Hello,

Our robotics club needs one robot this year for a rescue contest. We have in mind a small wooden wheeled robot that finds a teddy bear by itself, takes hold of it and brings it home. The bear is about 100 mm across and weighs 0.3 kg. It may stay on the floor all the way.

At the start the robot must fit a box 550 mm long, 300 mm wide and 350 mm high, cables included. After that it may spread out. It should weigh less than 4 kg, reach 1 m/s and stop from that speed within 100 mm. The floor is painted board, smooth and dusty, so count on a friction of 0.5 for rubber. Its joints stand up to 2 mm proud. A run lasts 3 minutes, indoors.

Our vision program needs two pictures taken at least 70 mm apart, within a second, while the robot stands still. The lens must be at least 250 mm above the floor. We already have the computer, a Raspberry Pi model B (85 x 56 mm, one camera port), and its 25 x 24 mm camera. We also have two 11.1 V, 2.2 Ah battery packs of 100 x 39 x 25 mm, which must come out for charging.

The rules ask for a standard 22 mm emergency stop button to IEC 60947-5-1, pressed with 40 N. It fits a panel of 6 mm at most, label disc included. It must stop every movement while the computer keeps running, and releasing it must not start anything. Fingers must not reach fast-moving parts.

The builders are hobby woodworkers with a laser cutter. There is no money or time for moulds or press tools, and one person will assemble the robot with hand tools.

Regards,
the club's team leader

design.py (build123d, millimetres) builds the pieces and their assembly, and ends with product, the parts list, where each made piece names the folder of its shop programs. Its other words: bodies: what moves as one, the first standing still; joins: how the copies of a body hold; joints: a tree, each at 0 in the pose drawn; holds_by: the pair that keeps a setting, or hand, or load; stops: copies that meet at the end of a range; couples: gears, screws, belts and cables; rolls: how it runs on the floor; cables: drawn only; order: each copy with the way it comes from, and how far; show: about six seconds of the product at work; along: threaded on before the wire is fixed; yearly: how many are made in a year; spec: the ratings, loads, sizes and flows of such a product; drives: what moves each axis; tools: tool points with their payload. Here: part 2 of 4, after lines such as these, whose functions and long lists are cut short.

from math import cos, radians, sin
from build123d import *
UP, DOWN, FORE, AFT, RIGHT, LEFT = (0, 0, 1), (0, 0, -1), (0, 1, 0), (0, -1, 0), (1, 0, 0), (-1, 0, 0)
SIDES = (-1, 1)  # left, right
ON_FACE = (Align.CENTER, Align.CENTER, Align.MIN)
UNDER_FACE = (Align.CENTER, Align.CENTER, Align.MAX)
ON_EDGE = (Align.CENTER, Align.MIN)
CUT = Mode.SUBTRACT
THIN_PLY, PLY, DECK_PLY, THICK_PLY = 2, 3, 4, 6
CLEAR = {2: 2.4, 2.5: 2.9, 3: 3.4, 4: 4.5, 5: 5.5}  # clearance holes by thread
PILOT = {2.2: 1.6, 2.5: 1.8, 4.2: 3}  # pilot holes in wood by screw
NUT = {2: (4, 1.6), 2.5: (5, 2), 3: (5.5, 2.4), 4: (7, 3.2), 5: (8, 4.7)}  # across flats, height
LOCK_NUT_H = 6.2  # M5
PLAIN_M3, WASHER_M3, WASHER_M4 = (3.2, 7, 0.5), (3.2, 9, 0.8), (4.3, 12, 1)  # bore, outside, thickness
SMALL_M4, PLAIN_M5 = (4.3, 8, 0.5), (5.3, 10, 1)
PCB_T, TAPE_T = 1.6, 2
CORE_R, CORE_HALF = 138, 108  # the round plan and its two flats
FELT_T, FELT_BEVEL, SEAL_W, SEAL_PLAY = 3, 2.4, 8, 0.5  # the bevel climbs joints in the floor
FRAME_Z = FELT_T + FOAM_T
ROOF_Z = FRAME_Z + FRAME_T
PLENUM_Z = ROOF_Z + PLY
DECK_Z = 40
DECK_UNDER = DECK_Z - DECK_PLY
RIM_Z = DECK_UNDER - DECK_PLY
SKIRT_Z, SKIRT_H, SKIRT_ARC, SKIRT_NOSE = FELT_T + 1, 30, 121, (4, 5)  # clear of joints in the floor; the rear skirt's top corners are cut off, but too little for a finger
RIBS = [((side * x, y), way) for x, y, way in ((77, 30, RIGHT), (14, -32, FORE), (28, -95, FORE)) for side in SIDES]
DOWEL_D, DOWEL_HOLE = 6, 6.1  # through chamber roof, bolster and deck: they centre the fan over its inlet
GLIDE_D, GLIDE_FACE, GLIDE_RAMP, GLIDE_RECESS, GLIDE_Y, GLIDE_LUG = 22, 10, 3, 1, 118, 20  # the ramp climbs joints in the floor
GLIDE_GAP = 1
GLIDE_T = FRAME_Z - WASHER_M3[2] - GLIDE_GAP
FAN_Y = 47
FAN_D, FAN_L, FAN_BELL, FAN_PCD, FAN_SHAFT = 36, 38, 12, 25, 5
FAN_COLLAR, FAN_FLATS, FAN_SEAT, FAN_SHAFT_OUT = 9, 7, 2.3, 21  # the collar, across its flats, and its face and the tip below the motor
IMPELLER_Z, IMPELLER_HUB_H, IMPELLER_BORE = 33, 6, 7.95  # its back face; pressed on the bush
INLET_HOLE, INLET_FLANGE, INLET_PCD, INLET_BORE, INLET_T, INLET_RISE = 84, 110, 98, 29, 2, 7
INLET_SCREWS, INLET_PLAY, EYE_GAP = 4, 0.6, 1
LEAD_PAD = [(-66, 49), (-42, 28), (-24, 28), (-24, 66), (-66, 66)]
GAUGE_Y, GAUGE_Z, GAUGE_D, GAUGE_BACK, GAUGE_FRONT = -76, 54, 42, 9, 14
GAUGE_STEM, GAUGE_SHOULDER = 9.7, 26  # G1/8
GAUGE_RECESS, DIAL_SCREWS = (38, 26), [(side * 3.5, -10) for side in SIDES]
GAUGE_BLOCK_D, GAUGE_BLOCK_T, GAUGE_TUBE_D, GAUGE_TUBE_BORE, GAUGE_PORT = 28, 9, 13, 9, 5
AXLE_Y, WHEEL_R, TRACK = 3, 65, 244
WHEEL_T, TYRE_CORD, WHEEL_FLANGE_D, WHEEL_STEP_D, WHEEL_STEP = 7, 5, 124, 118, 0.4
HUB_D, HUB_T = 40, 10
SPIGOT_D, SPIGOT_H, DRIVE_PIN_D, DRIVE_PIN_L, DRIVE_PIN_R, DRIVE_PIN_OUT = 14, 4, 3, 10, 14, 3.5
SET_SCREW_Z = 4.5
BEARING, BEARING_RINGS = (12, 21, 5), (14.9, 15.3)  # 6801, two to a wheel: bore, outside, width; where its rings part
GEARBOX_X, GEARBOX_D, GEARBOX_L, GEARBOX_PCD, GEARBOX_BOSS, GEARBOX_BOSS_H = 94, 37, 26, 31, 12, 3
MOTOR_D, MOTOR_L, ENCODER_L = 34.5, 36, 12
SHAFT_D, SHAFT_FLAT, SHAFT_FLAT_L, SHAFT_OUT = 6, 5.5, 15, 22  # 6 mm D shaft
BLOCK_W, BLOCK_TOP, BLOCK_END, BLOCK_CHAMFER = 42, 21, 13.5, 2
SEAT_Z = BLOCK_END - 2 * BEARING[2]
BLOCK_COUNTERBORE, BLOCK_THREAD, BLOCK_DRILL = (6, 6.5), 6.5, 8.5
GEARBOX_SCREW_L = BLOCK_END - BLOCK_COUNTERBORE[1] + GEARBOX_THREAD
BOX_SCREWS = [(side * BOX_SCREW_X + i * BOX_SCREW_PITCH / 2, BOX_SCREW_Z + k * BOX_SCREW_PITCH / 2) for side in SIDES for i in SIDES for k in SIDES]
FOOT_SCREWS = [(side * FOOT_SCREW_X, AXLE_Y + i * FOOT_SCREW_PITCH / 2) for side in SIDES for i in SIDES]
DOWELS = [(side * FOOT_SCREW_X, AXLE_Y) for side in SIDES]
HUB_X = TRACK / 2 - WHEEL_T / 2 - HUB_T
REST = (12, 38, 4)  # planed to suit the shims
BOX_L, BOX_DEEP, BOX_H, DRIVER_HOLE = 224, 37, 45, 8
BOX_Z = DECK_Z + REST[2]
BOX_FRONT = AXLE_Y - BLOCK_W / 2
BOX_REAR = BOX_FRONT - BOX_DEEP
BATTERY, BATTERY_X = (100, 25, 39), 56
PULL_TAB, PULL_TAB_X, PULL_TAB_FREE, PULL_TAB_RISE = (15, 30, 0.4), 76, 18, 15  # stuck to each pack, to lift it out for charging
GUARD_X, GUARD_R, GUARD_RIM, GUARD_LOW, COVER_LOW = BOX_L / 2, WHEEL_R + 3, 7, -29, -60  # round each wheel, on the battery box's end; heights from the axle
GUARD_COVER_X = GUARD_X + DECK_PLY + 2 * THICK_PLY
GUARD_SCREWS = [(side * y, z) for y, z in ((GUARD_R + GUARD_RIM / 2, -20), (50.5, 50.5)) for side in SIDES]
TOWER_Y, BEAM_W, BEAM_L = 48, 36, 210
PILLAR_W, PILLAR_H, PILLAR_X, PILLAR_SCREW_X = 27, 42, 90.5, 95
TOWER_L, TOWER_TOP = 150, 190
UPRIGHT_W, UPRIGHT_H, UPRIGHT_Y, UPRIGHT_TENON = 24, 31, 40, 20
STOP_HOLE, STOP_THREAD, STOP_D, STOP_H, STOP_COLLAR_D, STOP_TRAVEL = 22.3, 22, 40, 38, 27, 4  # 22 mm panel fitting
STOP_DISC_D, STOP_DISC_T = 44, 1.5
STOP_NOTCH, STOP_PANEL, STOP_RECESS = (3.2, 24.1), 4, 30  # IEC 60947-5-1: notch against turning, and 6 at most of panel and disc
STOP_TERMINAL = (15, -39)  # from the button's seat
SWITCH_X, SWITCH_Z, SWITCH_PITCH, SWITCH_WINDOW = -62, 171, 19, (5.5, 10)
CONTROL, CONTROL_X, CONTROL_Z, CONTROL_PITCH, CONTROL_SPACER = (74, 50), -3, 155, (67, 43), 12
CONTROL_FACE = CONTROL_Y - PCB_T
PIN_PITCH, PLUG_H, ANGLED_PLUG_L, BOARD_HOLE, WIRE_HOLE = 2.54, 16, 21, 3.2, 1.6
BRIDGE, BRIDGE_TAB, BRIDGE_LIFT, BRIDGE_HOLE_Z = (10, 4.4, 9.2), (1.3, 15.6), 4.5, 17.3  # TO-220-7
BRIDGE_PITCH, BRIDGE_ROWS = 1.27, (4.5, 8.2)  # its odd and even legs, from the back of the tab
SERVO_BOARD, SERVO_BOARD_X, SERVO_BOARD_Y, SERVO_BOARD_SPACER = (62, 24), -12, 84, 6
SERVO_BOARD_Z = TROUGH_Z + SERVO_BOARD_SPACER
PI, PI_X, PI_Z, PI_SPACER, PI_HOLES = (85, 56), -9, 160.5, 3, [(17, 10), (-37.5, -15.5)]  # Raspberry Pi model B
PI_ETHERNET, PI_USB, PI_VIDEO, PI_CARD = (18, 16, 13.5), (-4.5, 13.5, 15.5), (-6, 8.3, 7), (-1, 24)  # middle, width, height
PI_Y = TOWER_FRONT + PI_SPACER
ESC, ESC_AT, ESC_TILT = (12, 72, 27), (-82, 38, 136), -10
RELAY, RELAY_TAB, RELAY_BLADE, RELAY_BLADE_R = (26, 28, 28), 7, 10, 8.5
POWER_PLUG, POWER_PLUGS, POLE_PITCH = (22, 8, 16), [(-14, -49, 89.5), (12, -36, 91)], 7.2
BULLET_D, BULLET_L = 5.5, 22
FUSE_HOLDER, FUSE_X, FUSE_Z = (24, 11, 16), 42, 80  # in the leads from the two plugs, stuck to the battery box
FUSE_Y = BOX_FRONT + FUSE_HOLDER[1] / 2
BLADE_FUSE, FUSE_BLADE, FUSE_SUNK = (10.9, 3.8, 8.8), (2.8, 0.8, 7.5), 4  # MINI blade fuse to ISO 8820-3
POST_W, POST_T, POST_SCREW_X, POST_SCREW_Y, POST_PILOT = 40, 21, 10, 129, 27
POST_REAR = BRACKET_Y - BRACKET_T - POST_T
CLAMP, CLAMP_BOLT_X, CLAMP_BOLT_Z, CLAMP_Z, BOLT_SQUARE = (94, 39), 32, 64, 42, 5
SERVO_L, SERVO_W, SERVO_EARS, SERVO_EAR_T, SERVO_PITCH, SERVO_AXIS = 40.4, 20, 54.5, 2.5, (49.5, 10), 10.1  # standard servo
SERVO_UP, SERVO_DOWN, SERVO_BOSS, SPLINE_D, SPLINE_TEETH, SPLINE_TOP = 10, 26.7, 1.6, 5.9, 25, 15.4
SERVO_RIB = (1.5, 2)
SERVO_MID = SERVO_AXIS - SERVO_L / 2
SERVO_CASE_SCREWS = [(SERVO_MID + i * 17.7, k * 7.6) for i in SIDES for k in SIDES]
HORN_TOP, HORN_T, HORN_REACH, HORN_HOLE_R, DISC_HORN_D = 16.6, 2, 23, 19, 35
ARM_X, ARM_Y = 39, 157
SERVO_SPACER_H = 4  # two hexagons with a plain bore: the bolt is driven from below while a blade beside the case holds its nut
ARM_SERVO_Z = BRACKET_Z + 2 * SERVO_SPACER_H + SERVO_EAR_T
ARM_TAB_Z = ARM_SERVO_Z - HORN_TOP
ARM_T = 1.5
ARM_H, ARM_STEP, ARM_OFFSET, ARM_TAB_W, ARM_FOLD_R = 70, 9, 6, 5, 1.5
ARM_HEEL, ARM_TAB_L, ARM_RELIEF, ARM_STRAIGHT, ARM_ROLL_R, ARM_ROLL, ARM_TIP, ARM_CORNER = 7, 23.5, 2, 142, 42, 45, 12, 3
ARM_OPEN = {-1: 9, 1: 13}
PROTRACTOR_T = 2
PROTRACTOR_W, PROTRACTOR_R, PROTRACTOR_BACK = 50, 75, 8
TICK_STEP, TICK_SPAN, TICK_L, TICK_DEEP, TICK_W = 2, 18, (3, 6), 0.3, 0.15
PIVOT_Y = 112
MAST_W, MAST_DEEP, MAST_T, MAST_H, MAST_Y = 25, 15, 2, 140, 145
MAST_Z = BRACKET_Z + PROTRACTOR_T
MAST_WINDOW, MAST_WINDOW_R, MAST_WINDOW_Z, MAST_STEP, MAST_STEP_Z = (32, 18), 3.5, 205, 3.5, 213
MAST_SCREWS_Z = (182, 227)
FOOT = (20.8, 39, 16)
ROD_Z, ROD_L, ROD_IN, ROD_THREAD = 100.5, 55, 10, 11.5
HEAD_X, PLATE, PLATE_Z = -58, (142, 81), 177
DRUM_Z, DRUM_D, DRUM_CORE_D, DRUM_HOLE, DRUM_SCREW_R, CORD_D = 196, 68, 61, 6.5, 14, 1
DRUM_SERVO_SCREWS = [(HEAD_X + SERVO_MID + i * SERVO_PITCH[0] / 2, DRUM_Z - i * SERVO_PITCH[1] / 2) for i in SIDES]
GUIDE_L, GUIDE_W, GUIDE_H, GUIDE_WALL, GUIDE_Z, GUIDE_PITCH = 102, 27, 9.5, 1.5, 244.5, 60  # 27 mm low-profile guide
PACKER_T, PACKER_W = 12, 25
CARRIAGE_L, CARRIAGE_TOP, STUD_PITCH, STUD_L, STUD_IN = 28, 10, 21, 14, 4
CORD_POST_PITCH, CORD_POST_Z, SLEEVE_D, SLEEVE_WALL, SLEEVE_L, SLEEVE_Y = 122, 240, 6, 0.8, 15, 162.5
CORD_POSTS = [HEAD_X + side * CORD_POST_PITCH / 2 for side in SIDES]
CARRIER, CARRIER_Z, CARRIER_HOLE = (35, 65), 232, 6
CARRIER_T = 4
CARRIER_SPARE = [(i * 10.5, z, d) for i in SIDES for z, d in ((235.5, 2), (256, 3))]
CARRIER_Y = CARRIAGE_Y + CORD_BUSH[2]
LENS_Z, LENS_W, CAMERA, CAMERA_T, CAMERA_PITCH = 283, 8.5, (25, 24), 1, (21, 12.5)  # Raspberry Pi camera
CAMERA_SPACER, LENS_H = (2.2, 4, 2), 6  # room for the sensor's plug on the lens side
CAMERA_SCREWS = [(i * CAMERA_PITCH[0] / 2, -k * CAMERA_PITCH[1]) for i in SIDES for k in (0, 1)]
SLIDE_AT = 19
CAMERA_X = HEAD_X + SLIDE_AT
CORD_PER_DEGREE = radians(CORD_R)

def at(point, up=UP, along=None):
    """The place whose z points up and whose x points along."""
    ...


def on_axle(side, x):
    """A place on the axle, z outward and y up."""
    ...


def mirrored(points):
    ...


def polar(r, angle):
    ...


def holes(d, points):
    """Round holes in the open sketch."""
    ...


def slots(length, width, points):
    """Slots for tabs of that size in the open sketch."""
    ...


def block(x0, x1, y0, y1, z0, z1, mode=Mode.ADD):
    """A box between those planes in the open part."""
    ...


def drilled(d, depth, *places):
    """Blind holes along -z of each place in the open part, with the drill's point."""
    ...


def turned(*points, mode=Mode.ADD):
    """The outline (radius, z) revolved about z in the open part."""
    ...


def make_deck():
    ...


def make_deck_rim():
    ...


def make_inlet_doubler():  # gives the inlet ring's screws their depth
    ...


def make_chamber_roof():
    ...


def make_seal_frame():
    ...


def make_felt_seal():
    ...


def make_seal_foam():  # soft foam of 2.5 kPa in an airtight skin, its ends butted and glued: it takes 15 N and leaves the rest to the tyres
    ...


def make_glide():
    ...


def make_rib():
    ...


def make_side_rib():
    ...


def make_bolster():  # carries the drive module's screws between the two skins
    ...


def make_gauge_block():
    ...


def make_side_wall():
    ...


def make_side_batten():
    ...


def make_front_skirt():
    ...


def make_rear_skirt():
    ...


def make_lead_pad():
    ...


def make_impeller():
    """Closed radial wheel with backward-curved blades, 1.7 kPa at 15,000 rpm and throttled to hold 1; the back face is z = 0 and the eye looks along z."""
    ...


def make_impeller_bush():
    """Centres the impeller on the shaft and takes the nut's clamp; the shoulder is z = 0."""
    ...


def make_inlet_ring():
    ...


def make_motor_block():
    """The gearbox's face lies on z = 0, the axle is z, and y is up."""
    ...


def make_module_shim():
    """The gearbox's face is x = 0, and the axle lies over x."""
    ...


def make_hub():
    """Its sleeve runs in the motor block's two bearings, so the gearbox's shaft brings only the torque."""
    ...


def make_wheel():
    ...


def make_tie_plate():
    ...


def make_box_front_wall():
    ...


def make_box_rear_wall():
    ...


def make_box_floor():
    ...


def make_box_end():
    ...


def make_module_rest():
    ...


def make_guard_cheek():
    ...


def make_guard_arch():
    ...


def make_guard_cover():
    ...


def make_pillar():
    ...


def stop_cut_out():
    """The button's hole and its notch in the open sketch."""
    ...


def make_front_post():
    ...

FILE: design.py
def make_right_arm():
    """The servo's axis is z, the tab's top is z = 0, and the arm points along y."""
    fold, low = ARM_FOLD_R + ARM_T, ARM_STEP - ARM_H
    with BuildPart() as arm:
        with BuildSketch(Plane.XY.offset(low)):
            with BuildLine():
                straight = Line((ARM_OFFSET + ARM_T / 2, -ARM_HEEL), (ARM_OFFSET + ARM_T / 2, ARM_STRAIGHT))
                roll = JernArc(straight @ 1, straight % 1, ARM_ROLL_R + ARM_T / 2, ARM_ROLL)
                Line(roll @ 1, roll @ 1 + (roll % 1) * ARM_TIP)
            trace(line_width=ARM_T)
        extrude(amount=ARM_H)
        tip = arm.faces().sort_by(Axis.X)[0]
        fillet([e for e in tip.edges() if e.length < 2 * ARM_T], ARM_CORNER)
        block(0, 2 * ARM_OFFSET, -ARM_HEEL, ARM_TAB_L, -fold, ARM_STEP, CUT)
        with BuildSketch(Plane.YZ):
            with Locations((ARM_TAB_L + ARM_RELIEF / 2, ARM_STEP)):
                SlotCenterToCenter(2 * (ARM_STEP + fold + ARM_T), ARM_RELIEF, rotation=90)  # bend relief
        extrude(amount=2 * ARM_OFFSET, mode=CUT)
        with BuildSketch(Plane.XZ.offset(ARM_HEEL)) as tab:
            Polygon((-ARM_TAB_W, 0), (-ARM_TAB_W, -ARM_T), (ARM_OFFSET, -ARM_T), (ARM_OFFSET, -fold - 1), (ARM_OFFSET + ARM_T, -fold - 1), (ARM_OFFSET + ARM_T, 0), align=None)
            fillet(tab.vertices().sort_by_distance((ARM_OFFSET, -ARM_T, 0))[0], ARM_FOLD_R)
            fillet(tab.vertices().sort_by_distance((ARM_OFFSET + ARM_T, 0, 0))[0], fold)
        extrude(amount=-ARM_HEEL - ARM_TAB_L)
        Hole(CLEAR[3] / 2, ARM_T)
        with Locations((0, HORN_HOLE_R)):
            Hole(CLEAR[2] / 2, ARM_T)
    return arm.part


def make_left_arm():
    with BuildPart() as arm:
        add(make_right_arm())
        mirror(about=Plane.YZ, mode=Mode.REPLACE)
    return arm.part


# ---- Mast and camera head


def ticks():
    """Angle, inner and outer radius of each tick on the protractor."""
    return [(90 + a, PROTRACTOR_R - 1 - TICK_L[a % 10 == 0], PROTRACTOR_R - 1) for a in range(-TICK_SPAN, TICK_SPAN + 1, TICK_STEP)]


def make_protractor():
    with BuildPart() as scale_plate:
        with BuildSketch():
            with Locations((0, -PROTRACTOR_BACK)):
                Rectangle(PROTRACTOR_W, 2 * PROTRACTOR_R, align=ON_EDGE)
            Circle(PROTRACTOR_R, mode=Mode.INTERSECT)
            Circle(CLEAR[5] / 2, mode=CUT)
        extrude(amount=PROTRACTOR_T)
        with BuildSketch(Plane.XY.offset(PROTRACTOR_T)):
            for angle, inner, outer in ticks():
                with Locations(polar((inner + outer) / 2, angle)):
                    Rectangle(outer - inner, TICK_W, rotation=angle)
        extrude(amount=-TICK_DEEP, mode=CUT)
    return scale_plate.part


def make_mast():
    """A channel along x whose back lies on z = 0."""
    with BuildPart() as mast:
        with BuildSketch(Plane.YZ):
            Rectangle(MAST_W, MAST_DEEP, align=ON_EDGE)
            with Locations((0, MAST_T)):
                Rectangle(MAST_W - 2 * MAST_T, MAST_DEEP, align=ON_EDGE, mode=CUT)
        extrude(amount=MAST_H)
        block(MAST_STEP_Z - MAST_Z, MAST_H, -MAST_W, MAST_W, MAST_DEEP - MAST_STEP, MAST_DEEP, CUT)
        with BuildSketch():
            with Locations((MAST_WINDOW_Z - MAST_Z, 0)):
                RectangleRounded(*MAST_WINDOW, MAST_WINDOW_R)
            with Locations(*[(z - MAST_Z, 0) for z in MAST_SCREWS_Z]):
                Circle(CLEAR[3] / 2)
            with Locations((ROD_Z - MAST_Z, 0)):
                Circle(CLEAR[5] / 2)
        extrude(amount=MAST_T, mode=CUT)
    return mast.part


def make_mast_foot():
    with BuildPart() as foot:
        Box(*FOOT, align=(Align.CENTER, Align.MAX, Align.MIN))
        with Locations((0, PIVOT_Y - MAST_Y + MAST_T, FOOT[2])):
            Hole(5 / 2)
        with Locations(at((0, 0, ROD_Z - MAST_Z), FORE)):
            Hole(5 / 2, ROD_THREAD)
        drilled(4.2, ROD_THREAD + 2.5, at((0, 0, ROD_Z - MAST_Z), FORE))
    return foot.part


def make_camera_plate():
    with BuildPart() as plate:
        with BuildSketch():
            Rectangle(*PLATE, align=ON_EDGE)
            with Locations((-HEAD_X, -PLATE_Z)):
                holes(CLEAR[4], [(x, CORD_POST_Z) for x in CORD_POSTS] + [(HEAD_X + i * GUIDE_PITCH / 2, GUIDE_Z) for i in SIDES])
                holes(CLEAR[3], [(0, z) for z in MAST_SCREWS_Z] + DRUM_SERVO_SCREWS)
                slots(SERVO_L + 0.3, SERVO_W + 0.3, [(HEAD_X + SERVO_MID, DRUM_Z)])
                slots(SERVO_EARS - 0.5, SERVO_RIB[0] + 0.3, [(HEAD_X + SERVO_MID, DRUM_Z)])
        extrude(amount=PLY)
    return plate.part


def make_rail_packer():
    with BuildPart() as packer:
        with BuildSketch():
            Rectangle(GUIDE_L, PACKER_W)
            holes(CLEAR[4], mirrored([(GUIDE_PITCH / 2, 0)]))
        extrude(amount=PACKER_T)
    return packer.part


def drum_disc(d):
    with BuildPart() as disc:
        Cylinder(d / 2, PLY, align=ON_FACE)
        with Locations((0, 0, PLY)):
            Hole(DRUM_HOLE / 2)
            with PolarLocations(DRUM_SCREW_R, 4):
                Hole(PILOT[2.2] / 2)
    return disc.part


def make_drum_flange():
    return drum_disc(DRUM_D)


def make_drum_core():
    with BuildPart() as core:
        add(drum_disc(DRUM_CORE_D))
        with BuildSketch():
            with Locations((0, -DRUM_CORE_D / 2)):
                Rectangle(CORD_D * 2.5, 10)
                with Locations((0, 7)):
                    Circle(3.5)  # keyhole for the cords' knot
        extrude(amount=PLY, mode=CUT)
    return core.part


def make_cord_sleeve():
    with BuildPart() as sleeve:
        with BuildSketch():
            Circle(SLEEVE_D / 2)
            Circle(SLEEVE_D / 2 - SLEEVE_WALL, mode=CUT)
        extrude(amount=SLEEVE_L)
    return sleeve.part


def make_camera_carrier():
    with BuildPart() as carrier:
        with BuildSketch() as outline:
            Rectangle(*CARRIER, align=ON_EDGE)
            fillet(outline.vertices(), 1.5)
            with Locations((0, -CARRIER_Z)):
                slots(LENS_W + 0.3, LENS_W + 0.3, [(0, LENS_Z)])
                holes(2, [(x, LENS_Z + z) for x, z in CAMERA_SCREWS])  # tapped M2
                holes(CLEAR[3], mirrored([(STUD_PITCH / 2, GUIDE_Z)]))
                holes(CARRIER_HOLE, [(0, GUIDE_Z)])
                for x, z, d in CARRIER_SPARE:
                    holes(d, [(x, z)])
        extrude(amount=CARRIER_T)
    return carrier.part


# ---- Standard parts

PAN_HEAD = {2: (4, 1.6), 2.2: (4.2, 1.8), 2.5: (5, 2.1), 3: (5.6, 2.4), 4: (8, 3.1), 4.2: (8, 3.5), 5: (9.5, 3.7)}
CAP_HEAD = {3: 5.5}
BUTTON_HEAD = {3: (5.7, 1.65), 4: (7.6, 2.2), 5: (9.5, 2.75)}


def cross_recess(d, z):
    with Locations((0, 0, z)):
        Box(d, d / 4.5, 0.8 * d, mode=CUT)
        Box(d / 4.5, d, 0.8 * d, mode=CUT)


def hex_socket(d, z):
    with BuildSketch(Plane.XY.offset(z)) as socket:
        RegularPolygon(0.32 * d, 6, major_radius=False)
    extrude(socket.sketch, amount=-0.35 * d, mode=CUT)


def make_pan_screw(d, length, pointed=False):
    head, high = PAN_HEAD[d]
    tip = (0.1 * d, 0.8 * d) if pointed else (0.38 * d, 0.12 * d)
    with BuildPart() as screw:
        turned((0, -length), (tip[0], -length), (d / 2, tip[1] - length), (d / 2, 0), (head / 2, 0), (head / 2, high), (0, high))
        fillet(screw.edges().group_by(Axis.Z)[-1], 0.55 * high)
        cross_recess(d, high)
    return screw.part


def make_button_screw(d, length):
    head, high = BUTTON_HEAD[d]
    with BuildPart() as screw:
        turned((0, -length), (0.38 * d, -length), (d / 2, 0.12 * d - length), (d / 2, 0), (head / 2, 0), (head / 2, high), (0, high))
        fillet(screw.edges().group_by(Axis.Z)[-1], 0.85 * high)
        hex_socket(d, high)
    return screw.part


def make_cap_screw(d, length):
    with BuildPart() as screw:
        turned((0, -length), (0.38 * d, -length), (d / 2, 0.12 * d - length), (d / 2, 0), (CAP_HEAD[d] / 2, 0), (CAP_HEAD[d] / 2, d), (0, d))
        chamfer(screw.edges().group_by(Axis.Z)[-1], 0.1 * d)
        hex_socket(1.3 * d, d)
    return screw.part


def make_countersunk_screw(d, length):
    with BuildPart() as screw:
        turned((0, -length), (0.38 * d, -length), (d / 2, 0.12 * d - length), (d / 2, -0.62 * d), (1.12 * d, 0), (0, 0))
        hex_socket(d, 0)
    return screw.part


def make_wood_screw(d, length):
    with BuildPart() as screw:
        turned((0, -length), (0.1, -length), (d / 2, 1.2 * d - length), (d / 2, -d / 2), (d, 0), (0, 0))
        cross_recess(d, 0)
    return screw.part


def make_set_screw(d, length):
    with BuildPart() as screw:
        Cylinder(d / 2, length, align=UNDER_FACE)
        chamfer(screw.edges().sort_by(Axis.Z)[0], 0.12 * d)
        hex_socket(0.8 * d, 0)
    return screw.part


def make_threaded_rod():
    with BuildPart() as rod:
        Cylinder(5 / 2, ROD_L, align=UNDER_FACE)
        chamfer(rod.edges().sort_by(Axis.Z)[0], 0.6)
    return rod.part


def make_drive_pin():
    with BuildPart() as pin:
        Cylinder(DRIVE_PIN_D / 2, DRIVE_PIN_L, align=ON_FACE)
        chamfer(pin.edges().filter_by(GeomType.CIRCLE), 0.3)
    return pin.part


def make_dowel():
    with BuildPart() as dowel:
        Cylinder(DOWEL_D / 2, DECK_Z - ROOF_Z, align=ON_FACE)
        chamfer(dowel.edges().filter_by(GeomType.CIRCLE), 0.6)
    return dowel.part


def make_servo_spacer():
    with BuildPart() as spacer:
        with BuildSketch():
            RegularPolygon(NUT[4][0] / 2, 6, major_radius=False)
        extrude(amount=SERVO_SPACER_H)
        chamfer(spacer.edges().filter_by(Plane.XY), 0.3)
        Hole(SMALL_M4[0] / 2)
    return spacer.part


def make_nut(d, collar=0):
    flats, high = NUT[d]
    with BuildPart() as nut:
        turned((0, 0), (flats / 2, 0), (0.58 * flats, 0.06 * flats), (0.58 * flats, high - 0.06 * flats), (flats / 2, high), (0, high))
        with BuildSketch():
            RegularPolygon(flats / 2, 6, major_radius=False)
        extrude(amount=high, mode=Mode.INTERSECT)
        if collar:
            Cylinder(0.45 * flats, collar, align=ON_FACE)
        Cylinder(d / 2, 4 * high, mode=CUT)
    return nut.part


def make_wing_nut():
    with BuildPart() as nut:
        Cone(5, 4, 6.5, align=ON_FACE)
        with BuildSketch(Plane.XZ):
            Polygon((3.5, 2), (9.7, 6.5), (12.5, 11.5), (8.5, 13), (3.5, 6.5), align=None)
            mirror(about=Plane.YZ)
        extrude(amount=1, both=True)
        Cylinder(5 / 2, 30, mode=CUT)
    return nut.part


def make_ring(bore, outside, high):
    """A washer, spacer or length of tube."""
    with BuildPart() as ring:
        Cylinder(outside / 2, high, align=ON_FACE)
        Cylinder(bore / 2, high, align=ON_FACE, mode=CUT)
    return ring.part


def make_carriage_bolt():
    with BuildPart() as bolt:
        with Locations((0, 0, -5.5)):
            Sphere(8.5)
        split(bisect_by=Plane.XY, keep=Keep.TOP)
        Box(BOLT_SQUARE, BOLT_SQUARE, 3.5, align=UNDER_FACE)
        turned((0, 0), (2.24, 0), (2.24, -24), (2.5, -24), (2.5, -39.5), (2, -40), (0, -40))
    return bolt.part


def make_tyre():  # drawn as it sits, stretched by 9%
    with BuildPart() as tyre:
        Torus(WHEEL_R - TYRE_CORD / 2, TYRE_CORD / 2)
    return tyre.part


def make_tape(length, width):
    with BuildPart() as tape:
        Box(length, width, TAPE_T, align=ON_FACE)
    return tape.part


def make_pull_tab():
    """It is stuck on y = 0 below z = 0, and its free end lies over the pack."""
    wide, long, thick = PULL_TAB
    with BuildPart() as tab:
        with BuildSketch(Plane.YZ):
            with BuildLine():
                FilletPolyline((thick / 2, -long), (thick / 2, 1), Vector(thick / 2, 1) + polar(PULL_TAB_FREE, 180 - PULL_TAB_RISE), radius=2)
            trace(line_width=thick)
        extrude(amount=wide / 2, both=True)
    return tab.part


# ---- Bought units: motors and servos


def make_gearbox():
    with BuildPart() as gearbox:
        Cylinder(GEARBOX_D / 2, GEARBOX_L, align=UNDER_FACE)
        chamfer(gearbox.edges().filter_by(GeomType.CIRCLE), 0.4)
        Cylinder(GEARBOX_BOSS / 2, GEARBOX_BOSS_H, align=ON_FACE)
        Cylinder(SHAFT_D / 2 + 0.03, 20, mode=CUT)
        with PolarLocations(GEARBOX_PCD / 2, 6):
            Cylinder(3 / 2, 12, mode=CUT)
    return gearbox.part


def make_drive_motor():
    with BuildPart() as motor:
        with Locations((0, 0, -GEARBOX_L)):
            Cylinder(MOTOR_D / 2, MOTOR_L, align=UNDER_FACE)
        fillet(motor.edges().sort_by(Axis.Z)[0], 1)
    return motor.part


def make_encoder():
    end = -GEARBOX_L - MOTOR_L
    with BuildPart() as encoder:
        with Locations((0, 0, end)):
            Cylinder(MOTOR_D / 2 - 1, ENCODER_L, align=UNDER_FACE)
        fillet(encoder.edges().sort_by(Axis.Z)[0], 1.5)
        block(-7.5, 7.5, 4, 9, end - ENCODER_L - 4, end - ENCODER_L)  # keyed six-way plug
    return encoder.part


def make_drive_shaft():
    with BuildPart() as shaft:
        with Locations((0, 0, SHAFT_OUT)):
            Cylinder(SHAFT_D / 2, SHAFT_OUT + 9.9, align=UNDER_FACE)
        chamfer(shaft.edges().sort_by(Axis.Z)[-1], 0.5)
        block(-SHAFT_D, SHAFT_D, SHAFT_FLAT - SHAFT_D / 2, SHAFT_D, SHAFT_OUT - SHAFT_FLAT_L, SHAFT_OUT, CUT)
    return shaft.part


def make_fan_motor_bell():
    with BuildPart() as bell:
        Cylinder(FAN_D / 2, FAN_BELL, align=ON_FACE)
        chamfer(bell.edges().sort_by(Axis.Z)[0], 1)
        Cylinder(FAN_SHAFT / 2 + 0.03, FAN_BELL, align=ON_FACE, mode=CUT)
        with PolarLocations(FAN_PCD / 2, 4):
            Cylinder(3 / 2, 14, mode=CUT)
    return bell.part


def make_fan_motor_jacket():
    with BuildPart() as jacket:
        with Locations((0, 0, FAN_BELL)):
            Cylinder(FAN_D / 2, FAN_L - FAN_BELL, align=ON_FACE)
            Cylinder(FAN_D / 2 - 1.5, FAN_L - FAN_BELL - 3, align=ON_FACE, mode=CUT)
        Cylinder(FAN_SHAFT / 2 + 0.03, FAN_L, align=ON_FACE, mode=CUT)
        with Locations((0, 0, FAN_L)):
            with PolarLocations(FAN_D / 3, 6):
                Hole(3.5, 3)  # cooling air
    return jacket.part


def make_fan_motor_stator():
    with BuildPart() as stator:
        with BuildSketch(Plane.XY.offset(FAN_BELL + 1)):
            Circle(FAN_D / 2 - 1.5)
            Circle(8, mode=CUT)
            with PolarLocations(10, 9):
                Rectangle(7, 1.2, mode=CUT)  # between the coils
        extrude(amount=FAN_L - FAN_BELL - 5)
    return stator.part


def make_fan_motor_rotor():
    seat, end = -FAN_SEAT, -FAN_SHAFT_OUT
    with BuildPart() as rotor:
        r, collar = FAN_SHAFT / 2, FAN_COLLAR / 2
        turned((0, end), (r - 0.5, end), (r, end + 0.5), (r, seat), (collar, seat), (collar, -0.3), (r, -0.3), (r, FAN_BELL + 1), (7.5, FAN_BELL + 1), (7.5, FAN_L - 4), (r, FAN_L - 4), (r, FAN_L), (0, FAN_L))
        for side in SIDES:
            block(-FAN_COLLAR, FAN_COLLAR, side * FAN_FLATS / 2, side * FAN_COLLAR, seat, 0, CUT)
    return rotor.part


def make_servo_case():
    """The ears' underside is z = 0 and the output's axis is z."""
    with BuildPart() as case:
        with BuildSketch(Plane.XY.offset(-SERVO_DOWN)):
            with Locations((SERVO_MID, 0)):
                RectangleRounded(SERVO_L, SERVO_W, 1.5)
        extrude(amount=SERVO_DOWN + SERVO_UP)
        chamfer(case.edges().group_by(Axis.Z)[0], 0.4)
        with BuildSketch(Plane.XZ):
            with Locations(*[(SERVO_MID + i * SERVO_L / 2, SERVO_UP) for i in SIDES]):
                RegularPolygon(3, 4)  # the gear cover's sloping ends
        extrude(amount=SERVO_W, both=True, mode=CUT)
        for z in (4.5 - SERVO_DOWN, -3):  # seams of floor and lid
            with BuildSketch(Plane.XY.offset(z)):
                with Locations((SERVO_MID, 0)):
                    Rectangle(SERVO_L + 1, SERVO_W + 1)
                    RectangleRounded(SERVO_L - 0.5, SERVO_W - 0.5, 1.3, mode=CUT)
            extrude(amount=0.3, mode=CUT)
        with BuildSketch():
            with Locations((SERVO_MID, 0)):
                RectangleRounded(SERVO_EARS, SERVO_W - 1, 1.5)
                with GridLocations(*SERVO_PITCH, 2, 2):
                    Circle(2.2, mode=CUT)
                with GridLocations(SERVO_EARS, SERVO_PITCH[1], 2, 2):
                    Rectangle(4, 2.4, mode=CUT)
        extrude(amount=SERVO_EAR_T)
        with BuildSketch(Plane.XZ):
            with Locations((SERVO_MID, SERVO_EAR_T)):
                Trapezoid(SERVO_EARS - 1, SERVO_RIB[1], 17, align=ON_EDGE)  # a rib on each ear
        extrude(amount=SERVO_RIB[0] / 2, both=True)
        with Locations((0, 0, SERVO_UP)):
            Cylinder(6.5, SERVO_BOSS, align=ON_FACE)
            with Locations((-8, 0)):
                Cylinder(5, SERVO_BOSS - 1.2, align=ON_FACE)
        with Locations((0, 0, SERVO_UP + SERVO_BOSS)):
            Hole(SPLINE_D / 2 + 0.05, 6)
        with Locations(*[(x, y, -SERVO_DOWN) for x, y in SERVO_CASE_SCREWS]):
            Cylinder(1.7, 1.4, align=ON_FACE, mode=CUT)
        block(SERVO_AXIS, SERVO_AXIS + 2, -3, 3, 1.5 - SERVO_DOWN, 4.5 - SERVO_DOWN)  # the lead's grommet
    return case.part


def make_servo_case_screw():
    with BuildPart() as head:
        Cylinder(1.65, 1.4, align=UNDER_FACE)
        fillet(head.edges().sort_by(Axis.Z)[-1], 0.5)
        cross_recess(2, 0)
    return head.part


def spline(play=0):
    with BuildSketch() as teeth:
        Polygon(*[polar(SPLINE_D / 2 + play - 0.25 * (k % 2), 180 * k / SPLINE_TEETH) for k in range(2 * SPLINE_TEETH)], align=None)
    return teeth.sketch


def make_servo_output():
    boss = SERVO_UP + SERVO_BOSS
    with BuildPart() as output:
        with Locations((0, 0, boss + 0.3)):
            Cylinder(SPLINE_D / 2 + 0.02, 6.2, align=UNDER_FACE)
        with BuildSketch(Plane.XY.offset(boss + 0.3)):
            add(spline())
        extrude(amount=SPLINE_TOP - boss - 0.3)
        with Locations((0, 0, SPLINE_TOP)):
            Hole(3 / 2, 8)
    return output.part


def horn_hub():
    low = SERVO_UP + SERVO_BOSS + 0.5
    with Locations((0, 0, low)):
        Cylinder(4.3, HORN_TOP - low, align=ON_FACE)
    with BuildSketch(Plane.XY.offset(low)) as socket:
        add(spline(0.02))
    extrude(socket.sketch, amount=SPLINE_TOP - low, mode=CUT)
    Cylinder(1.6, HORN_TOP, align=ON_FACE, mode=CUT)


def make_arm_horn():
    with BuildPart() as horn:
        with BuildSketch(Plane.XY.offset(HORN_TOP)):
            with Locations((HORN_REACH / 2 - 1.5, 0)):
                SlotOverall(HORN_REACH + 3, 6.5)
            holes(2, [(HORN_HOLE_R, 0)])
            holes(1.4, [(10, 0), (14.5, 0)])
        extrude(amount=-HORN_T)
        horn_hub()
    return horn.part


def make_drum_horn():
    with BuildPart() as horn:
        with BuildSketch(Plane.XY.offset(HORN_TOP)):
            Circle(DISC_HORN_D / 2)
            with PolarLocations(DRUM_SCREW_R, 4):
                Circle(CLEAR[2] / 2, mode=CUT)
        extrude(amount=-HORN_T)
        horn_hub()
    return horn.part


# ---- Bought units: guide, gauge and stop button


def make_guide_rail():
    with BuildPart() as rail:
        with BuildSketch(Plane.YZ):
            Rectangle(GUIDE_W, GUIDE_H, align=ON_EDGE)
            with Locations((0, GUIDE_WALL)):
                Rectangle(GUIDE_W - 2 * GUIDE_WALL, GUIDE_H - 2 * GUIDE_WALL, align=ON_EDGE, mode=CUT)
                Rectangle(GUIDE_W - 8, GUIDE_H, align=ON_EDGE, mode=CUT)
        extrude(amount=GUIDE_L / 2, both=True)
        with Locations(*[(i * GUIDE_PITCH / 2, 0, GUIDE_WALL) for i in SIDES]):
            Hole(CLEAR[4] / 2)
    return rail.part


def make_guide_carriage():
    with BuildPart() as carriage:
        with BuildSketch(Plane.YZ):
            with Locations((0, GUIDE_WALL + 0.05)):
                Rectangle(GUIDE_W - 2 * GUIDE_WALL - 0.1, GUIDE_H - 2 * GUIDE_WALL - 0.1, align=ON_EDGE)
                Rectangle(GUIDE_W - 9, CARRIAGE_TOP - GUIDE_WALL - 0.05, align=ON_EDGE)
                Rectangle(9.5, 3.5, align=ON_EDGE, mode=CUT)  # passes the rail's screws
        extrude(amount=CARRIAGE_L / 2, both=True)
        with Locations(*[(i * STUD_PITCH / 2, 0, CARRIAGE_TOP) for i in SIDES]):
            Hole(3 / 2, 4.6)
    return carriage.part


def make_gauge_case():
    """The dial looks along z, and the stem's axis is y."""
    r = GAUGE_D / 2
    with BuildPart() as case:
        turned((0, -GAUGE_BACK), (r - 0.7, -GAUGE_BACK), (r - 0.7, GAUGE_FRONT - 8), (r, GAUGE_FRONT - 8), (r, GAUGE_FRONT), (r - 3, GAUGE_FRONT), (r - 3, GAUGE_FRONT - 5), (0, GAUGE_FRONT - 5))
        fillet(case.edges().group_by(Axis.Z)[0], 2)
        fillet(case.edges().group_by(Axis.Z)[-1].sort_by(SortBy.RADIUS)[-1], 1.5)
        with Locations(*[(*p, GAUGE_FRONT - 5) for p in DIAL_SCREWS]):
            Cylinder(1.6 / 2, 4, align=UNDER_FACE, mode=CUT)
    return case.part


def make_gauge_stem():
    with BuildPart() as stem:
        block(-5.5, 5.5, -GAUGE_SHOULDER, 0, -5.5, 5.5)
        Cylinder(GAUGE_D / 2 - 0.7, 20, mode=CUT)
        with Locations(at((0, -GAUGE_SHOULDER, 0), AFT)):
            Cylinder(GAUGE_STEM / 2, 8, align=ON_FACE)
            Cylinder(1, 16, mode=CUT)
    return stem.part


def make_gauge_dial():
    r = GAUGE_D / 2 - 3.1
    with BuildPart() as dial:
        with BuildSketch(Plane.XY.offset(GAUGE_FRONT - 5)):
            Circle(r)
            with PolarLocations(r - 3, 31, -45, 270, endpoint=True):
                Rectangle(1.8, 0.3, mode=CUT)
            with PolarLocations(r - 3.8, 7, -45, 270, endpoint=True):
                Rectangle(3.4, 0.5, mode=CUT)
            holes(3, DIAL_SCREWS)
        extrude(amount=0.5)
    return dial.part


def make_dial_screw():
    with BuildPart() as head:
        Cylinder(1.5, 1.3, align=ON_FACE)
        fillet(head.edges().sort_by(Axis.Z)[-1], 0.7)
        cross_recess(1.6, 1.3)
        Cylinder(1.6 / 2, 3, align=UNDER_FACE)
    return head.part


def make_gauge_pointer():
    with BuildPart() as pointer:
        with BuildSketch(Plane.XY.offset(GAUGE_FRONT - 3.5).rotated((0, 0, -42))):
            Circle(2.3)
            Polygon((-8, -1.6), (15, -0.3), (15, 0.3), (-8, 1.6), align=None)
        extrude(amount=0.5)
        with Locations((0, 0, GAUGE_FRONT - 4.5)):
            Cylinder(0.8, 1, align=ON_FACE)
    return pointer.part


def make_gauge_window():
    with BuildPart() as window:
        with Locations((0, 0, GAUGE_FRONT - 1.5)):
            Cylinder(GAUGE_D / 2 - 3, 1, align=ON_FACE)
    return window.part


def make_stop_body():
    r, foot = STOP_COLLAR_D / 2, STOP_DISC_T
    with BuildPart() as body:
        turned((0, -16), (10.5, -16), (11, -15.5), (11, -14.5), (10.5, -14.5), (10.5, -12.8), (STOP_THREAD / 2, -12.8), (STOP_THREAD / 2, foot), (r + 0.8, foot), (r + 0.8, foot + 3), (r, foot + 4), (r, 15), (0, 15))
        block(0, STOP_NOTCH[1] - STOP_HOLE / 2 - 0.2, 0.15 - STOP_NOTCH[0] / 2, STOP_NOTCH[0] / 2 - 0.15, 0.5 - STOP_PANEL, foot)  # lug against turning
    return body.part


def make_stop_disc():
    with BuildPart() as disc:
        with BuildSketch():
            Circle(STOP_DISC_D / 2)
            stop_cut_out()
        extrude(amount=STOP_DISC_T)
    return disc.part


def make_stop_head():
    r, low = STOP_D / 2, STOP_COLLAR_D / 2 + 1
    ribs = [(low + 0.55 * k + step, 12 + 2 * k + rise) for k in range(8) for step, rise in ((0, 0), (0.1, 1.7))]
    with BuildPart() as head:
        turned((low - 0.9, 12), *ribs, (r - 0.8, 28), (r, 31), (r, STOP_H - 1), (0, STOP_H), (0, 15 + STOP_TRAVEL), (low - 0.9, 15 + STOP_TRAVEL))
        fillet(head.edges().filter_by(GeomType.CIRCLE).group_by(Axis.Z)[-1], 2.5)
        with Locations((0, 0, 29)):
            with PolarLocations(r, 30):
                Box(2.2, 1.2, 3, mode=CUT)  # grip for twisting it free
    return head.part


def make_stop_nut():
    with BuildPart() as nut:
        with BuildSketch():
            Circle(14.5)
            with PolarLocations(14.5, 12):
                Circle(1.4, mode=CUT)
            Circle(STOP_THREAD / 2, mode=CUT)
        extrude(amount=-6)
    return nut.part

def make_stop_contacts():
    with BuildPart() as contacts:
        block(-14.5, 14.5, -14.5, 14.5, -22, -16)
        block(-19, 19, -5, 5, -47, -22)
        for side in SIDES:
            block(side * 9.5, side * 14.5, -3.5, 3.5, -21, -16, CUT)
            with BuildSketch(Plane.XZ):  # hooks that snap into the button's groove
                Polygon(*[(side * x, z) for x, z in ((11.1, -21), (12, -21), (12, -13), (11.1, -13), (10.55, -14), (10.55, -14.5), (11.1, -14.5))], align=None)
            extrude(amount=2.5, both=True)
            with Locations((side * 19, 0, STOP_TERMINAL[1])):
                Box(2 * (19 - STOP_TERMINAL[0]), 4.5, 4.5, mode=CUT)  # screw terminal
    return contacts.part


# ---- Bought units: computer, camera and electrics


def make_computer_board():
    with BuildPart() as board:
        with BuildSketch():
            Rectangle(*PI)
            holes(CLEAR[2.5], PI_HOLES)
        extrude(amount=PCB_T)
    return board.part


def make_ethernet_socket():
    middle, wide, high = PI_ETHERNET
    with BuildPart() as socket:
        block(-44.5, -23, middle - wide / 2, middle + wide / 2, 0, high)
        block(-44.5, -31, middle - 6, middle + 6, 3.5, 11, CUT)
        block(-44.5, -31, middle - 3, middle + 3, 1, 4, CUT)
    return socket.part


def make_usb_socket():
    middle, wide, high = PI_USB
    with BuildPart() as socket:
        block(-50, -33, middle - wide / 2, middle + wide / 2, 0, high)
        for z in (1.5, 9.5):
            block(-50, -41, middle - 6, middle + 6, z, z + 4.5, CUT)
    return socket.part


def make_usb_plug():
    middle = PI_USB[0]
    with BuildPart() as plug:
        block(-76, -55, middle - 8, middle + 8, 7.8, 15.8)
        chamfer(plug.edges().filter_by(Axis.Z).group_by(Axis.X)[0], 4)
        block(-55, -41, middle - 6, middle + 6, 9.48, 14.02)
    return plug.part


def make_hdmi_socket():
    with BuildPart() as socket:
        block(-10, 5, 17, 29, 0, 6)
        block(-9.3, 4.3, 21, 29, 0.8, 5.2, CUT)
    return socket.part


def make_video_socket():
    x, d, z = PI_VIDEO
    with BuildPart() as socket:
        block(x - 5, x + 5, -28, -18, 0, 13)
        block(x - 3.5, x + 3.5, -26, -20, 9, 13, CUT)
        with Locations(at((x, -28, z), AFT)):
            Cylinder(d / 2, 8, align=ON_FACE)
            Cylinder(1.7, 8, align=ON_FACE, mode=CUT)
    return socket.part


def make_card_holder():
    """On the board's back; it grips the memory card."""
    middle, wide = PI_CARD
    with BuildPart() as holder:
        block(25.5, 42, middle - wide / 2 - 1.5, middle + wide / 2 + 1.5, -2.9, 0)
        block(27, 42, middle - wide / 2, middle + wide / 2, -2.48, -0.42, CUT)
    return holder.part


def make_part(length, width, high):
    """A chip, jack, card or module as a plain body."""
    with BuildPart() as part:
        Box(length, width, high, align=ON_FACE)
        chamfer(part.edges().group_by(Axis.Z)[-1], min(0.2 * high, 0.8))
    return part.part


def make_header(count, rows, high):
    """Pins at 2.54 with their push-on housings."""
    with BuildPart() as header:
        Box(count * PIN_PITCH, rows * PIN_PITCH, high, align=ON_FACE)
        with Locations((0, 0, high)):
            with GridLocations(PIN_PITCH, PIN_PITCH, count, rows):
                Box(1.7, 1.7, 3, mode=CUT)
        with Locations((0, 0, PIN_PITCH)):
            with GridLocations(PIN_PITCH, rows * PIN_PITCH, count - 1, 2):
                Box(0.25, 0.5, high, align=ON_FACE, mode=CUT)  # seams between the housings
    return header.part


def make_bridge_chip():
    """Stands on its staggered legs, with the back of its tab on x = 0."""
    (wide, thick, high), (tab_t, tab_h), root = BRIDGE, BRIDGE_TAB, 2.6
    with BuildPart() as chip:
        with Locations((tab_t / 2, 0, BRIDGE_LIFT)):
            Box(tab_t, wide, tab_h, align=ON_FACE)
        with Locations((thick / 2, 0, BRIDGE_LIFT)):
            Box(thick, wide, high, align=ON_FACE)
        with Locations(at((0, 0, BRIDGE_HOLE_Z), RIGHT)):
            Cylinder(3.7 / 2, 4 * tab_t, mode=CUT)
        for k in range(7):
            with BuildSketch(Plane.XZ.offset((3 - k) * BRIDGE_PITCH)):
                with BuildLine():
                    FilletPolyline((root, BRIDGE_LIFT), (root, BRIDGE_LIFT - 1.5), (BRIDGE_ROWS[k % 2], BRIDGE_LIFT - 1.5), (BRIDGE_ROWS[k % 2], 0), radius=0.6)
                trace(line_width=0.4)
            extrude(amount=0.3, both=True)
    return chip.part


def make_camera_board():
    """The lens looks along z from the origin; y is up."""
    with BuildPart() as board:
        with BuildSketch():
            with Locations((0, -2.6)):
                Rectangle(*CAMERA)
            holes(2.1, CAMERA_SCREWS)
        extrude(amount=-CAMERA_T)
        with Locations((0, -6, -CAMERA_T)):
            with GridLocations(4, 4.5, 4, 3):
                Box(2, 2.5, 0.7, align=UNDER_FACE)
        block(-4, 4, -13, -8, 0, 1.5)  # the sensor's plug and its flex
        block(-3, 3, -8, -LENS_W / 2, 0, 0.8)
    return board.part


def make_camera_lens():
    with BuildPart() as lens:
        Box(LENS_W, LENS_W, LENS_H - 1.2, align=ON_FACE)
        Cylinder(3.6, LENS_H, align=ON_FACE)
        with Locations((0, 0, LENS_H)):
            Hole(1.2, 0.6)
    return lens.part


def make_controller_sleeve():
    """The fan controller lies along y, its capacitors at -y."""
    thick, long, high = ESC
    with BuildPart() as sleeve:
        with BuildSketch(Plane.XZ):
            RectangleRounded(thick, high, 2)
            RectangleRounded(thick - 0.8, high - 0.8, 1.6, mode=CUT)
        extrude(amount=long / 2, both=True)
    return sleeve.part


def make_controller_board():
    with BuildPart() as board:
        block(-2, 5.6, -19, 26, -11.5, 11.5)
        block(0, 1.6, 26, 36, -11.5, 11.5)
    return board.part


def make_controller_plate():
    with BuildPart() as plate:
        block(-5.6, -2, -12, 28, -11.5, 11.5)
    return plate.part


def make_controller_capacitor():
    with BuildPart() as can:
        Cylinder(5.2, 19, align=ON_FACE)
        fillet(can.edges().sort_by(Axis.Z)[-1], 1)
        with Locations((0, 0, 19)):
            Hole(3.6, 0.4)
    return can.part


def make_capacitor_top():
    with BuildPart() as top:
        Cylinder(3.6, 0.4, align=UNDER_FACE)
        with PolarLocations(1.7, 3):
            Box(3.2, 0.3, 0.3, mode=CUT)  # vent score
    return top.part


def make_relay():
    """The tab's hole is the origin, and the blades point to -x."""
    long, wide, high = RELAY
    with BuildPart() as relay:
        block(-RELAY_TAB - long, -RELAY_TAB, -wide / 2, wide / 2, 0, high)
        fillet(relay.edges().filter_by(Axis.X), 1.5)
        with BuildSketch():
            RectangleRounded(18, 20, 2)
            Circle(2.6, mode=CUT)
        extrude(amount=2)
        with Locations((-RELAY_TAB - long, 0, high / 2)):
            with GridLocations(0, 2 * RELAY_BLADE_R, 1, 2):
                Box(2 * RELAY_BLADE, 0.8, 6.3)  # coil, 6.3 blades
            with Locations((0, 0, -RELAY_BLADE_R), (0, 0, RELAY_BLADE_R)):
                Box(2 * RELAY_BLADE, 6.3, 0.8)  # contact
    return relay.part


def make_blade_fuse():
    """Its body stands on z = 0, and its blades point down."""
    with BuildPart() as blade_fuse:
        Box(*BLADE_FUSE, align=ON_FACE)
        chamfer(blade_fuse.edges().group_by(Axis.Z)[-1], 0.4)
        with GridLocations(BLADE_FUSE[0] - FUSE_BLADE[0], 0, 2, 1):
            Box(*FUSE_BLADE, align=UNDER_FACE)
    return blade_fuse.part


def make_fuse_holder():
    """The fuse's seat is z = 0, and a lead leaves each end."""
    with BuildPart() as holder:
        with Locations((0, 0, FUSE_SUNK)):
            Box(*FUSE_HOLDER, align=UNDER_FACE)
        fillet(holder.edges().filter_by(Axis.X), 2)
        Box(BLADE_FUSE[0] + 0.4, BLADE_FUSE[1] + 0.4, FUSE_SUNK, align=ON_FACE, mode=CUT)
        with GridLocations(BLADE_FUSE[0] - FUSE_BLADE[0], 0, 2, 1):
            Box(FUSE_BLADE[0], FUSE_BLADE[1] - 0.04, FUSE_BLADE[2] + 0.5, align=UNDER_FACE, mode=CUT)  # spring contacts
    return holder.part


def make_battery():
    with BuildPart() as pack:
        Box(*BATTERY, align=ON_FACE)
        fillet(pack.edges(), 2.5)
    return pack.part


def make_power_plug():
    """A mated XT60 pair along x."""
    with BuildPart() as plug:
        with BuildSketch(Plane.YZ) as section:
            Rectangle(*POWER_PLUG[1:], align=ON_EDGE)
            chamfer(section.vertices().group_by(Axis.Y)[-1], 2.5)
        extrude(amount=POWER_PLUG[0] / 2, both=True)
        with Locations((-4, -4, 8), (-4, 4, 8)):
            Box(0.5, 0.8, 16, mode=CUT)
        with Locations((4, -4, 7), (4, 4, 7)):
            Box(10, 0.8, 8, mode=CUT)
    return plug.part


def make_slide_switch():
    with BuildPart() as switch:
        with BuildSketch():
            SlotOverall(SWITCH_PITCH + 5, 7, rotation=90)
            holes(2, [(0, k * SWITCH_PITCH / 2) for k in SIDES])
        extrude(amount=-2)
        Box(7, 14, 9, align=UNDER_FACE)
        with Locations((0, 2)):
            Box(5, 5, 8, align=ON_FACE)
    return switch.part


def make_lamp_socket():
    """Two rows of push-on housings under a header; z stands off the upright, y is up."""
    with BuildPart() as socket:
        block(-7.6, 7.6, 7, 19, 0, 4)
        block(-7.6, 7.6, 2, 19, 9.5, 12)
        block(-7.6, 7.6, 17, 21, 0, 12)
    return socket.part


def make_bullet():
    """A mated pair of bullet connectors, or a 5 x 20 fuse, in its shrink sleeve."""
    with BuildPart() as sleeve:
        r, neck = BULLET_D / 2, BULLET_D / 2 - 0.6
        turned((0, 0), (neck - 0.4, 0), (neck, 1), (neck, 4), (r, 4.5), (r, BULLET_L - 4), (neck - 0.4, BULLET_L), (0, BULLET_L))
    return sleeve.part


def make_trimmer():
    with BuildPart() as trimmer:
        Cylinder(6, 3, align=ON_FACE)
        Cylinder(3, 5, align=ON_FACE)
        with Locations((0, 0, 5)):
            Box(6, 0.8, 2, mode=CUT)
    return trimmer.part


# ---- Places of the units

ARM_SERVOS = [at((side * ARM_X, ARM_Y, ARM_SERVO_Z), DOWN, FORE) for side in SIDES]
DRUM_SERVO = at((HEAD_X, MAST_Y - SERVO_EAR_T, DRUM_Z), FORE)
ARM_HORNS = [servo * Rot(0, 0, side * ARM_OPEN[side]) for side, servo in zip(SIDES, ARM_SERVOS)]
DRUM_HORN = DRUM_SERVO * Rot(0, 0, SLIDE_AT / CORD_PER_DEGREE)
ARMS = [Location((side * ARM_X, ARM_Y, ARM_TAB_Z), -side * ARM_OPEN[side]) for side in SIDES]
FAN = at((0, FAN_Y, DECK_Z))
GAUGE = at((0, GAUGE_Y, GAUGE_Z), AFT)
STOP = at((0, TOWER_Y, TOWER_TOP))
COMPUTER = at((PI_X, PI_Y, PI_Z), FORE, LEFT)
ON_COMPUTER = COMPUTER * Pos(0, 0, PCB_T)
ON_CONTROL = at((CONTROL_X, CONTROL_FACE, CONTROL_Z), AFT)
ON_TRAY = at((SERVO_BOARD_X, SERVO_BOARD_Y, SERVO_BOARD_Z + PCB_T))
CONTROLLER = Location(ESC_AT, (ESC_TILT, 0, 0))
CAMERA_AT = at((CAMERA_X, CARRIER_Y - CAMERA_SPACER[2], LENS_Z), FORE, LEFT)
FUSES = [at((side * FUSE_X, FUSE_Y, FUSE_Z + FUSE_HOLDER[2] - FUSE_SUNK)) for side in SIDES]
LAMPS = at((TOWER_L / 2 - DECK_PLY, UPRIGHT_Y, TOWER_TOP), LEFT, AFT)

if __name__ == "__main__":
    m3_nut, m4_nut, m5_nut = make_nut(3), make_nut(4), make_nut(5)
    m3_washer, m4_washer = make_ring(*WASHER_M3), make_ring(*WASHER_M4)
    tapping_screw, box_screw = make_pan_screw(4.2, 25, True), make_button_screw(4, 8)
    assembly = Compound(children=[
        # Base
        at((0, 0, ROOF_Z)) * make_chamber_roof(),  # Chamber roof-1
        at((0, FAN_Y, PLENUM_Z)) * make_inlet_doubler(),  # Inlet doubler-1
        at((0, 0, FRAME_Z)) * make_seal_frame(),  # Seal frame-1
        at((0, 0, FELT_T)) * make_seal_foam(),  # Seal foam-1
        at((0, 0, 0)) * make_felt_seal(),  # Felt seal-1
        *[at((0, i * GLIDE_Y, FRAME_Z), DOWN) * m3_washer for i in SIDES],  # Glide shim
        *[at((0, i * GLIDE_Y, GLIDE_GAP + GLIDE_T), DOWN) * make_glide() for i in SIDES],  # Glide
        *[at((0, i * GLIDE_Y, GLIDE_GAP + GLIDE_RECESS + 0.5), DOWN) * make_wood_screw(2.5, 12) for i in SIDES],  # Glide screw
        *[at((*p, PLENUM_Z), AFT if way == RIGHT else RIGHT) * Pos(0, 0, -DECK_PLY / 2) * make_rib() for p, way in RIBS],  # Rib
        *[at((side * CORE_HALF, 0, PLENUM_Z), (-side, 0, 0), (0, -side, 0)) * make_side_rib() for side in SIDES],  # Side rib
        *[at((x, y, PLENUM_Z)) * make_bolster() for x, y in DOWELS],  # Bolster
        *[at((x, y, ROOF_Z)) * make_dowel() for x, y in DOWELS],  # Deck dowel
        at((0, GAUGE_Y, PLENUM_Z)) * make_gauge_block(),  # Gauge block-1
        at((0, GAUGE_Y, PLENUM_Z)) * make_ring(GAUGE_TUBE_BORE, GAUGE_TUBE_D, GAUGE_Z - GAUGE_SHOULDER - PLENUM_Z),  # Gauge tube-1
        at((0, 0, DECK_UNDER)) * make_deck(),  # Deck-1
        at((0, 0, RIM_Z)) * make_deck_rim(),  # Deck rim-1
        *[at((side * CORE_HALF, 0, FELT_T), (side, 0, 0), (0, side, 0)) * make_side_wall() for side in SIDES],  # Side wall
        *[at((side * (CORE_HALF + DECK_PLY / 2), 0, FELT_T + SKIRT_H)) * make_side_batten() for side in SIDES],  # Side batten
        at((0, 0, SKIRT_Z)) * make_front_skirt(),  # Front skirt-1
        at((0, 0, SKIRT_Z), UP, LEFT) * make_rear_skirt(),  # Rear skirt-1
        at((*LEAD_PAD[0], DECK_Z)) * make_lead_pad(),  # Lead pad-1
        *[at((side * PILLAR_X, TOWER_Y, DECK_Z), UP, (side, 0, 0)) * make_pillar() for side in SIDES],  # Pillar
        *[at((side * PILLAR_SCREW_X, TOWER_Y, DECK_UNDER), DOWN) * tapping_screw for side in SIDES],  # Pillar screw
        at((0, POST_REAR, DECK_Z)) * make_front_post(),  # Front post-1
        *[at((side * POST_SCREW_X, POST_SCREW_Y, RIM_Z), DOWN) * make_pan_screw(4.2, 32, True) for side in SIDES],  # Post screw
        *[at((side * (BOX_L - REST[0]) / 2, BOX_REAR + REST[1] / 2 - 3, DECK_Z)) * make_module_rest() for side in SIDES],  # Module rest
        # Suction fan and gauge
        FAN * make_fan_motor_bell(),  # Fan motor bell-1
        FAN * make_fan_motor_jacket(),  # Fan motor jacket-1
        FAN * make_fan_motor_stator(),  # Fan motor stator-1
        FAN * make_fan_motor_rotor(),  # Fan motor rotor-1
        *[FAN * at((*polar(FAN_PCD / 2, 90 * k), -DECK_PLY), DOWN) * make_button_screw(3, 8) for k in range(4)],  # Fan screw
        at((0, FAN_Y, IMPELLER_Z), DOWN) * make_impeller(),  # Impeller-1
        at((0, FAN_Y, IMPELLER_Z), DOWN) * make_impeller_bush(),  # Impeller bush-1
        at((0, FAN_Y, IMPELLER_Z - IMPELLER_HUB_H), DOWN) * make_ring(*PLAIN_M5),  # Impeller washer-1
        at((0, FAN_Y, IMPELLER_Z - IMPELLER_HUB_H - PLAIN_M5[2]), DOWN) * make_nut(5, LOCK_NUT_H),  # Impeller nut-1
        at((0, FAN_Y, ROOF_Z)) * make_inlet_ring(),  # Inlet ring-1
        *[at((0, FAN_Y, ROOF_Z - INLET_T), DOWN) * Pos(polar(INLET_PCD / 2, 45 + 360 * k / INLET_SCREWS)) * make_pan_screw(2.2, 8, True) for k in range(INLET_SCREWS)],  # Inlet screw
        GAUGE * make_gauge_case(),  # Gauge case-1
        GAUGE * make_gauge_stem(),  # Gauge stem-1
        GAUGE * make_gauge_dial(),  # Gauge dial-1
        *[GAUGE * Pos(*p, GAUGE_FRONT - 5) * make_dial_screw() for p in DIAL_SCREWS],  # Dial screw
        GAUGE * make_gauge_pointer(),  # Gauge pointer-1
        GAUGE * make_gauge_window(),  # Gauge window-1
        # Drive module
        *[on_axle(side, GEARBOX_X) * make_motor_block() for side in SIDES],  # Motor block
        *[on_axle(side, GEARBOX_X) * make_gearbox() for side in SIDES],  # Gearbox
        *[on_axle(side, GEARBOX_X) * make_drive_motor() for side in SIDES],  # Drive motor
        *[on_axle(side, GEARBOX_X) * make_encoder() for side in SIDES],  # Encoder
        *[on_axle(side, GEARBOX_X) * make_drive_shaft() for side in SIDES],  # Drive shaft
        *[on_axle(side, GEARBOX_X + BLOCK_END - BLOCK_COUNTERBORE[1]) * Pos(polar(GEARBOX_PCD / 2, 60 * k)) * make_cap_screw(3, GEARBOX_SCREW_L) for side in SIDES for k in range(6)],  # Gearbox screw
        *[on_axle(side, GEARBOX_X + SEAT_Z + k * BEARING[2]) * make_ring(BEARING_RINGS[1], *BEARING[1:]) for side in SIDES for k in (0, 1)],  # Bearing outer ring
        *[on_axle(side, GEARBOX_X + SEAT_Z + k * BEARING[2]) * make_ring(BEARING[0], BEARING_RINGS[0], BEARING[2]) for side in SIDES for k in (0, 1)],  # Bearing inner ring
        *[on_axle(side, HUB_X) * make_hub() for side in SIDES],  # Hub
        *[on_axle(side, HUB_X + SET_SCREW_Z) * at((0, SHAFT_FLAT - SHAFT_D / 2 + 6, 0), FORE) * make_set_screw(4, 6) for side in SIDES],  # Hub set screw
        *[on_axle(side, HUB_X + HUB_T + DRIVE_PIN_OUT - DRIVE_PIN_L) * Pos(i * DRIVE_PIN_R, 0) * make_drive_pin() for side in SIDES for i in SIDES],  # Drive pin
        *[on_axle(side, HUB_X + HUB_T) * make_wheel() for side in SIDES],  # Wheel
        *[on_axle(side, TRACK / 2) * make_tyre() for side in SIDES],  # Tyre
        *[on_axle(side, (TRACK + WHEEL_T) / 2) * make_countersunk_screw(3, 8) for side in SIDES],  # Wheel screw
        at((0, AXLE_Y + BLOCK_W / 2 + PLY, DECK_Z + 1), AFT) * make_tie_plate(),  # Tie plate-1
        *[at((x, AXLE_Y + BLOCK_W / 2 + PLY, z), FORE) * box_screw for x, z in BOX_SCREWS],  # Tie screw
        at((0, BOX_FRONT, BOX_Z), AFT) * make_box_front_wall(),  # Box front wall-1
        at((0, BOX_REAR + PLY, BOX_Z), AFT) * make_box_rear_wall(),  # Box rear wall-1
        at((0, BOX_REAR + PLY, BOX_Z)) * make_box_floor(),  # Box floor-1
        *[at((side * (BOX_L - PLY) / 2 - PLY / 2, BOX_REAR + PLY, BOX_Z), RIGHT) * make_box_end() for side in SIDES],  # Box end
        *[at((x, BOX_FRONT - PLY, z), AFT) * box_screw for x, z in BOX_SCREWS],  # Box screw
        *[on_axle(side, GUARD_X) * make_guard_cheek() for side in SIDES],  # Guard cheek
        *[on_axle(side, GUARD_X + DECK_PLY + k * THICK_PLY) * make_guard_arch() for side in SIDES for k in (0, 1)],  # Guard arch
        *[on_axle(side, GUARD_COVER_X) * make_guard_cover() for side in SIDES],  # Guard cover
        *[on_axle(side, GUARD_COVER_X + PLY) * Pos(p) * make_pan_screw(2.2, 8, True) for side in SIDES for p in GUARD_SCREWS],  # Guard screw
        *[at((side * GEARBOX_X, AXLE_Y, DECK_Z), UP, (side, 0, 0)) * make_module_shim() for side in SIDES],  # Module shim
        *[at((x, y, ROOF_Z), DOWN) * m4_washer for x, y in FOOT_SCREWS],  # Module washer
        *[at((x, y, ROOF_Z - WASHER_M4[2]), DOWN) * make_pan_screw(4, 35) for x, y in FOOT_SCREWS],  # Module screw
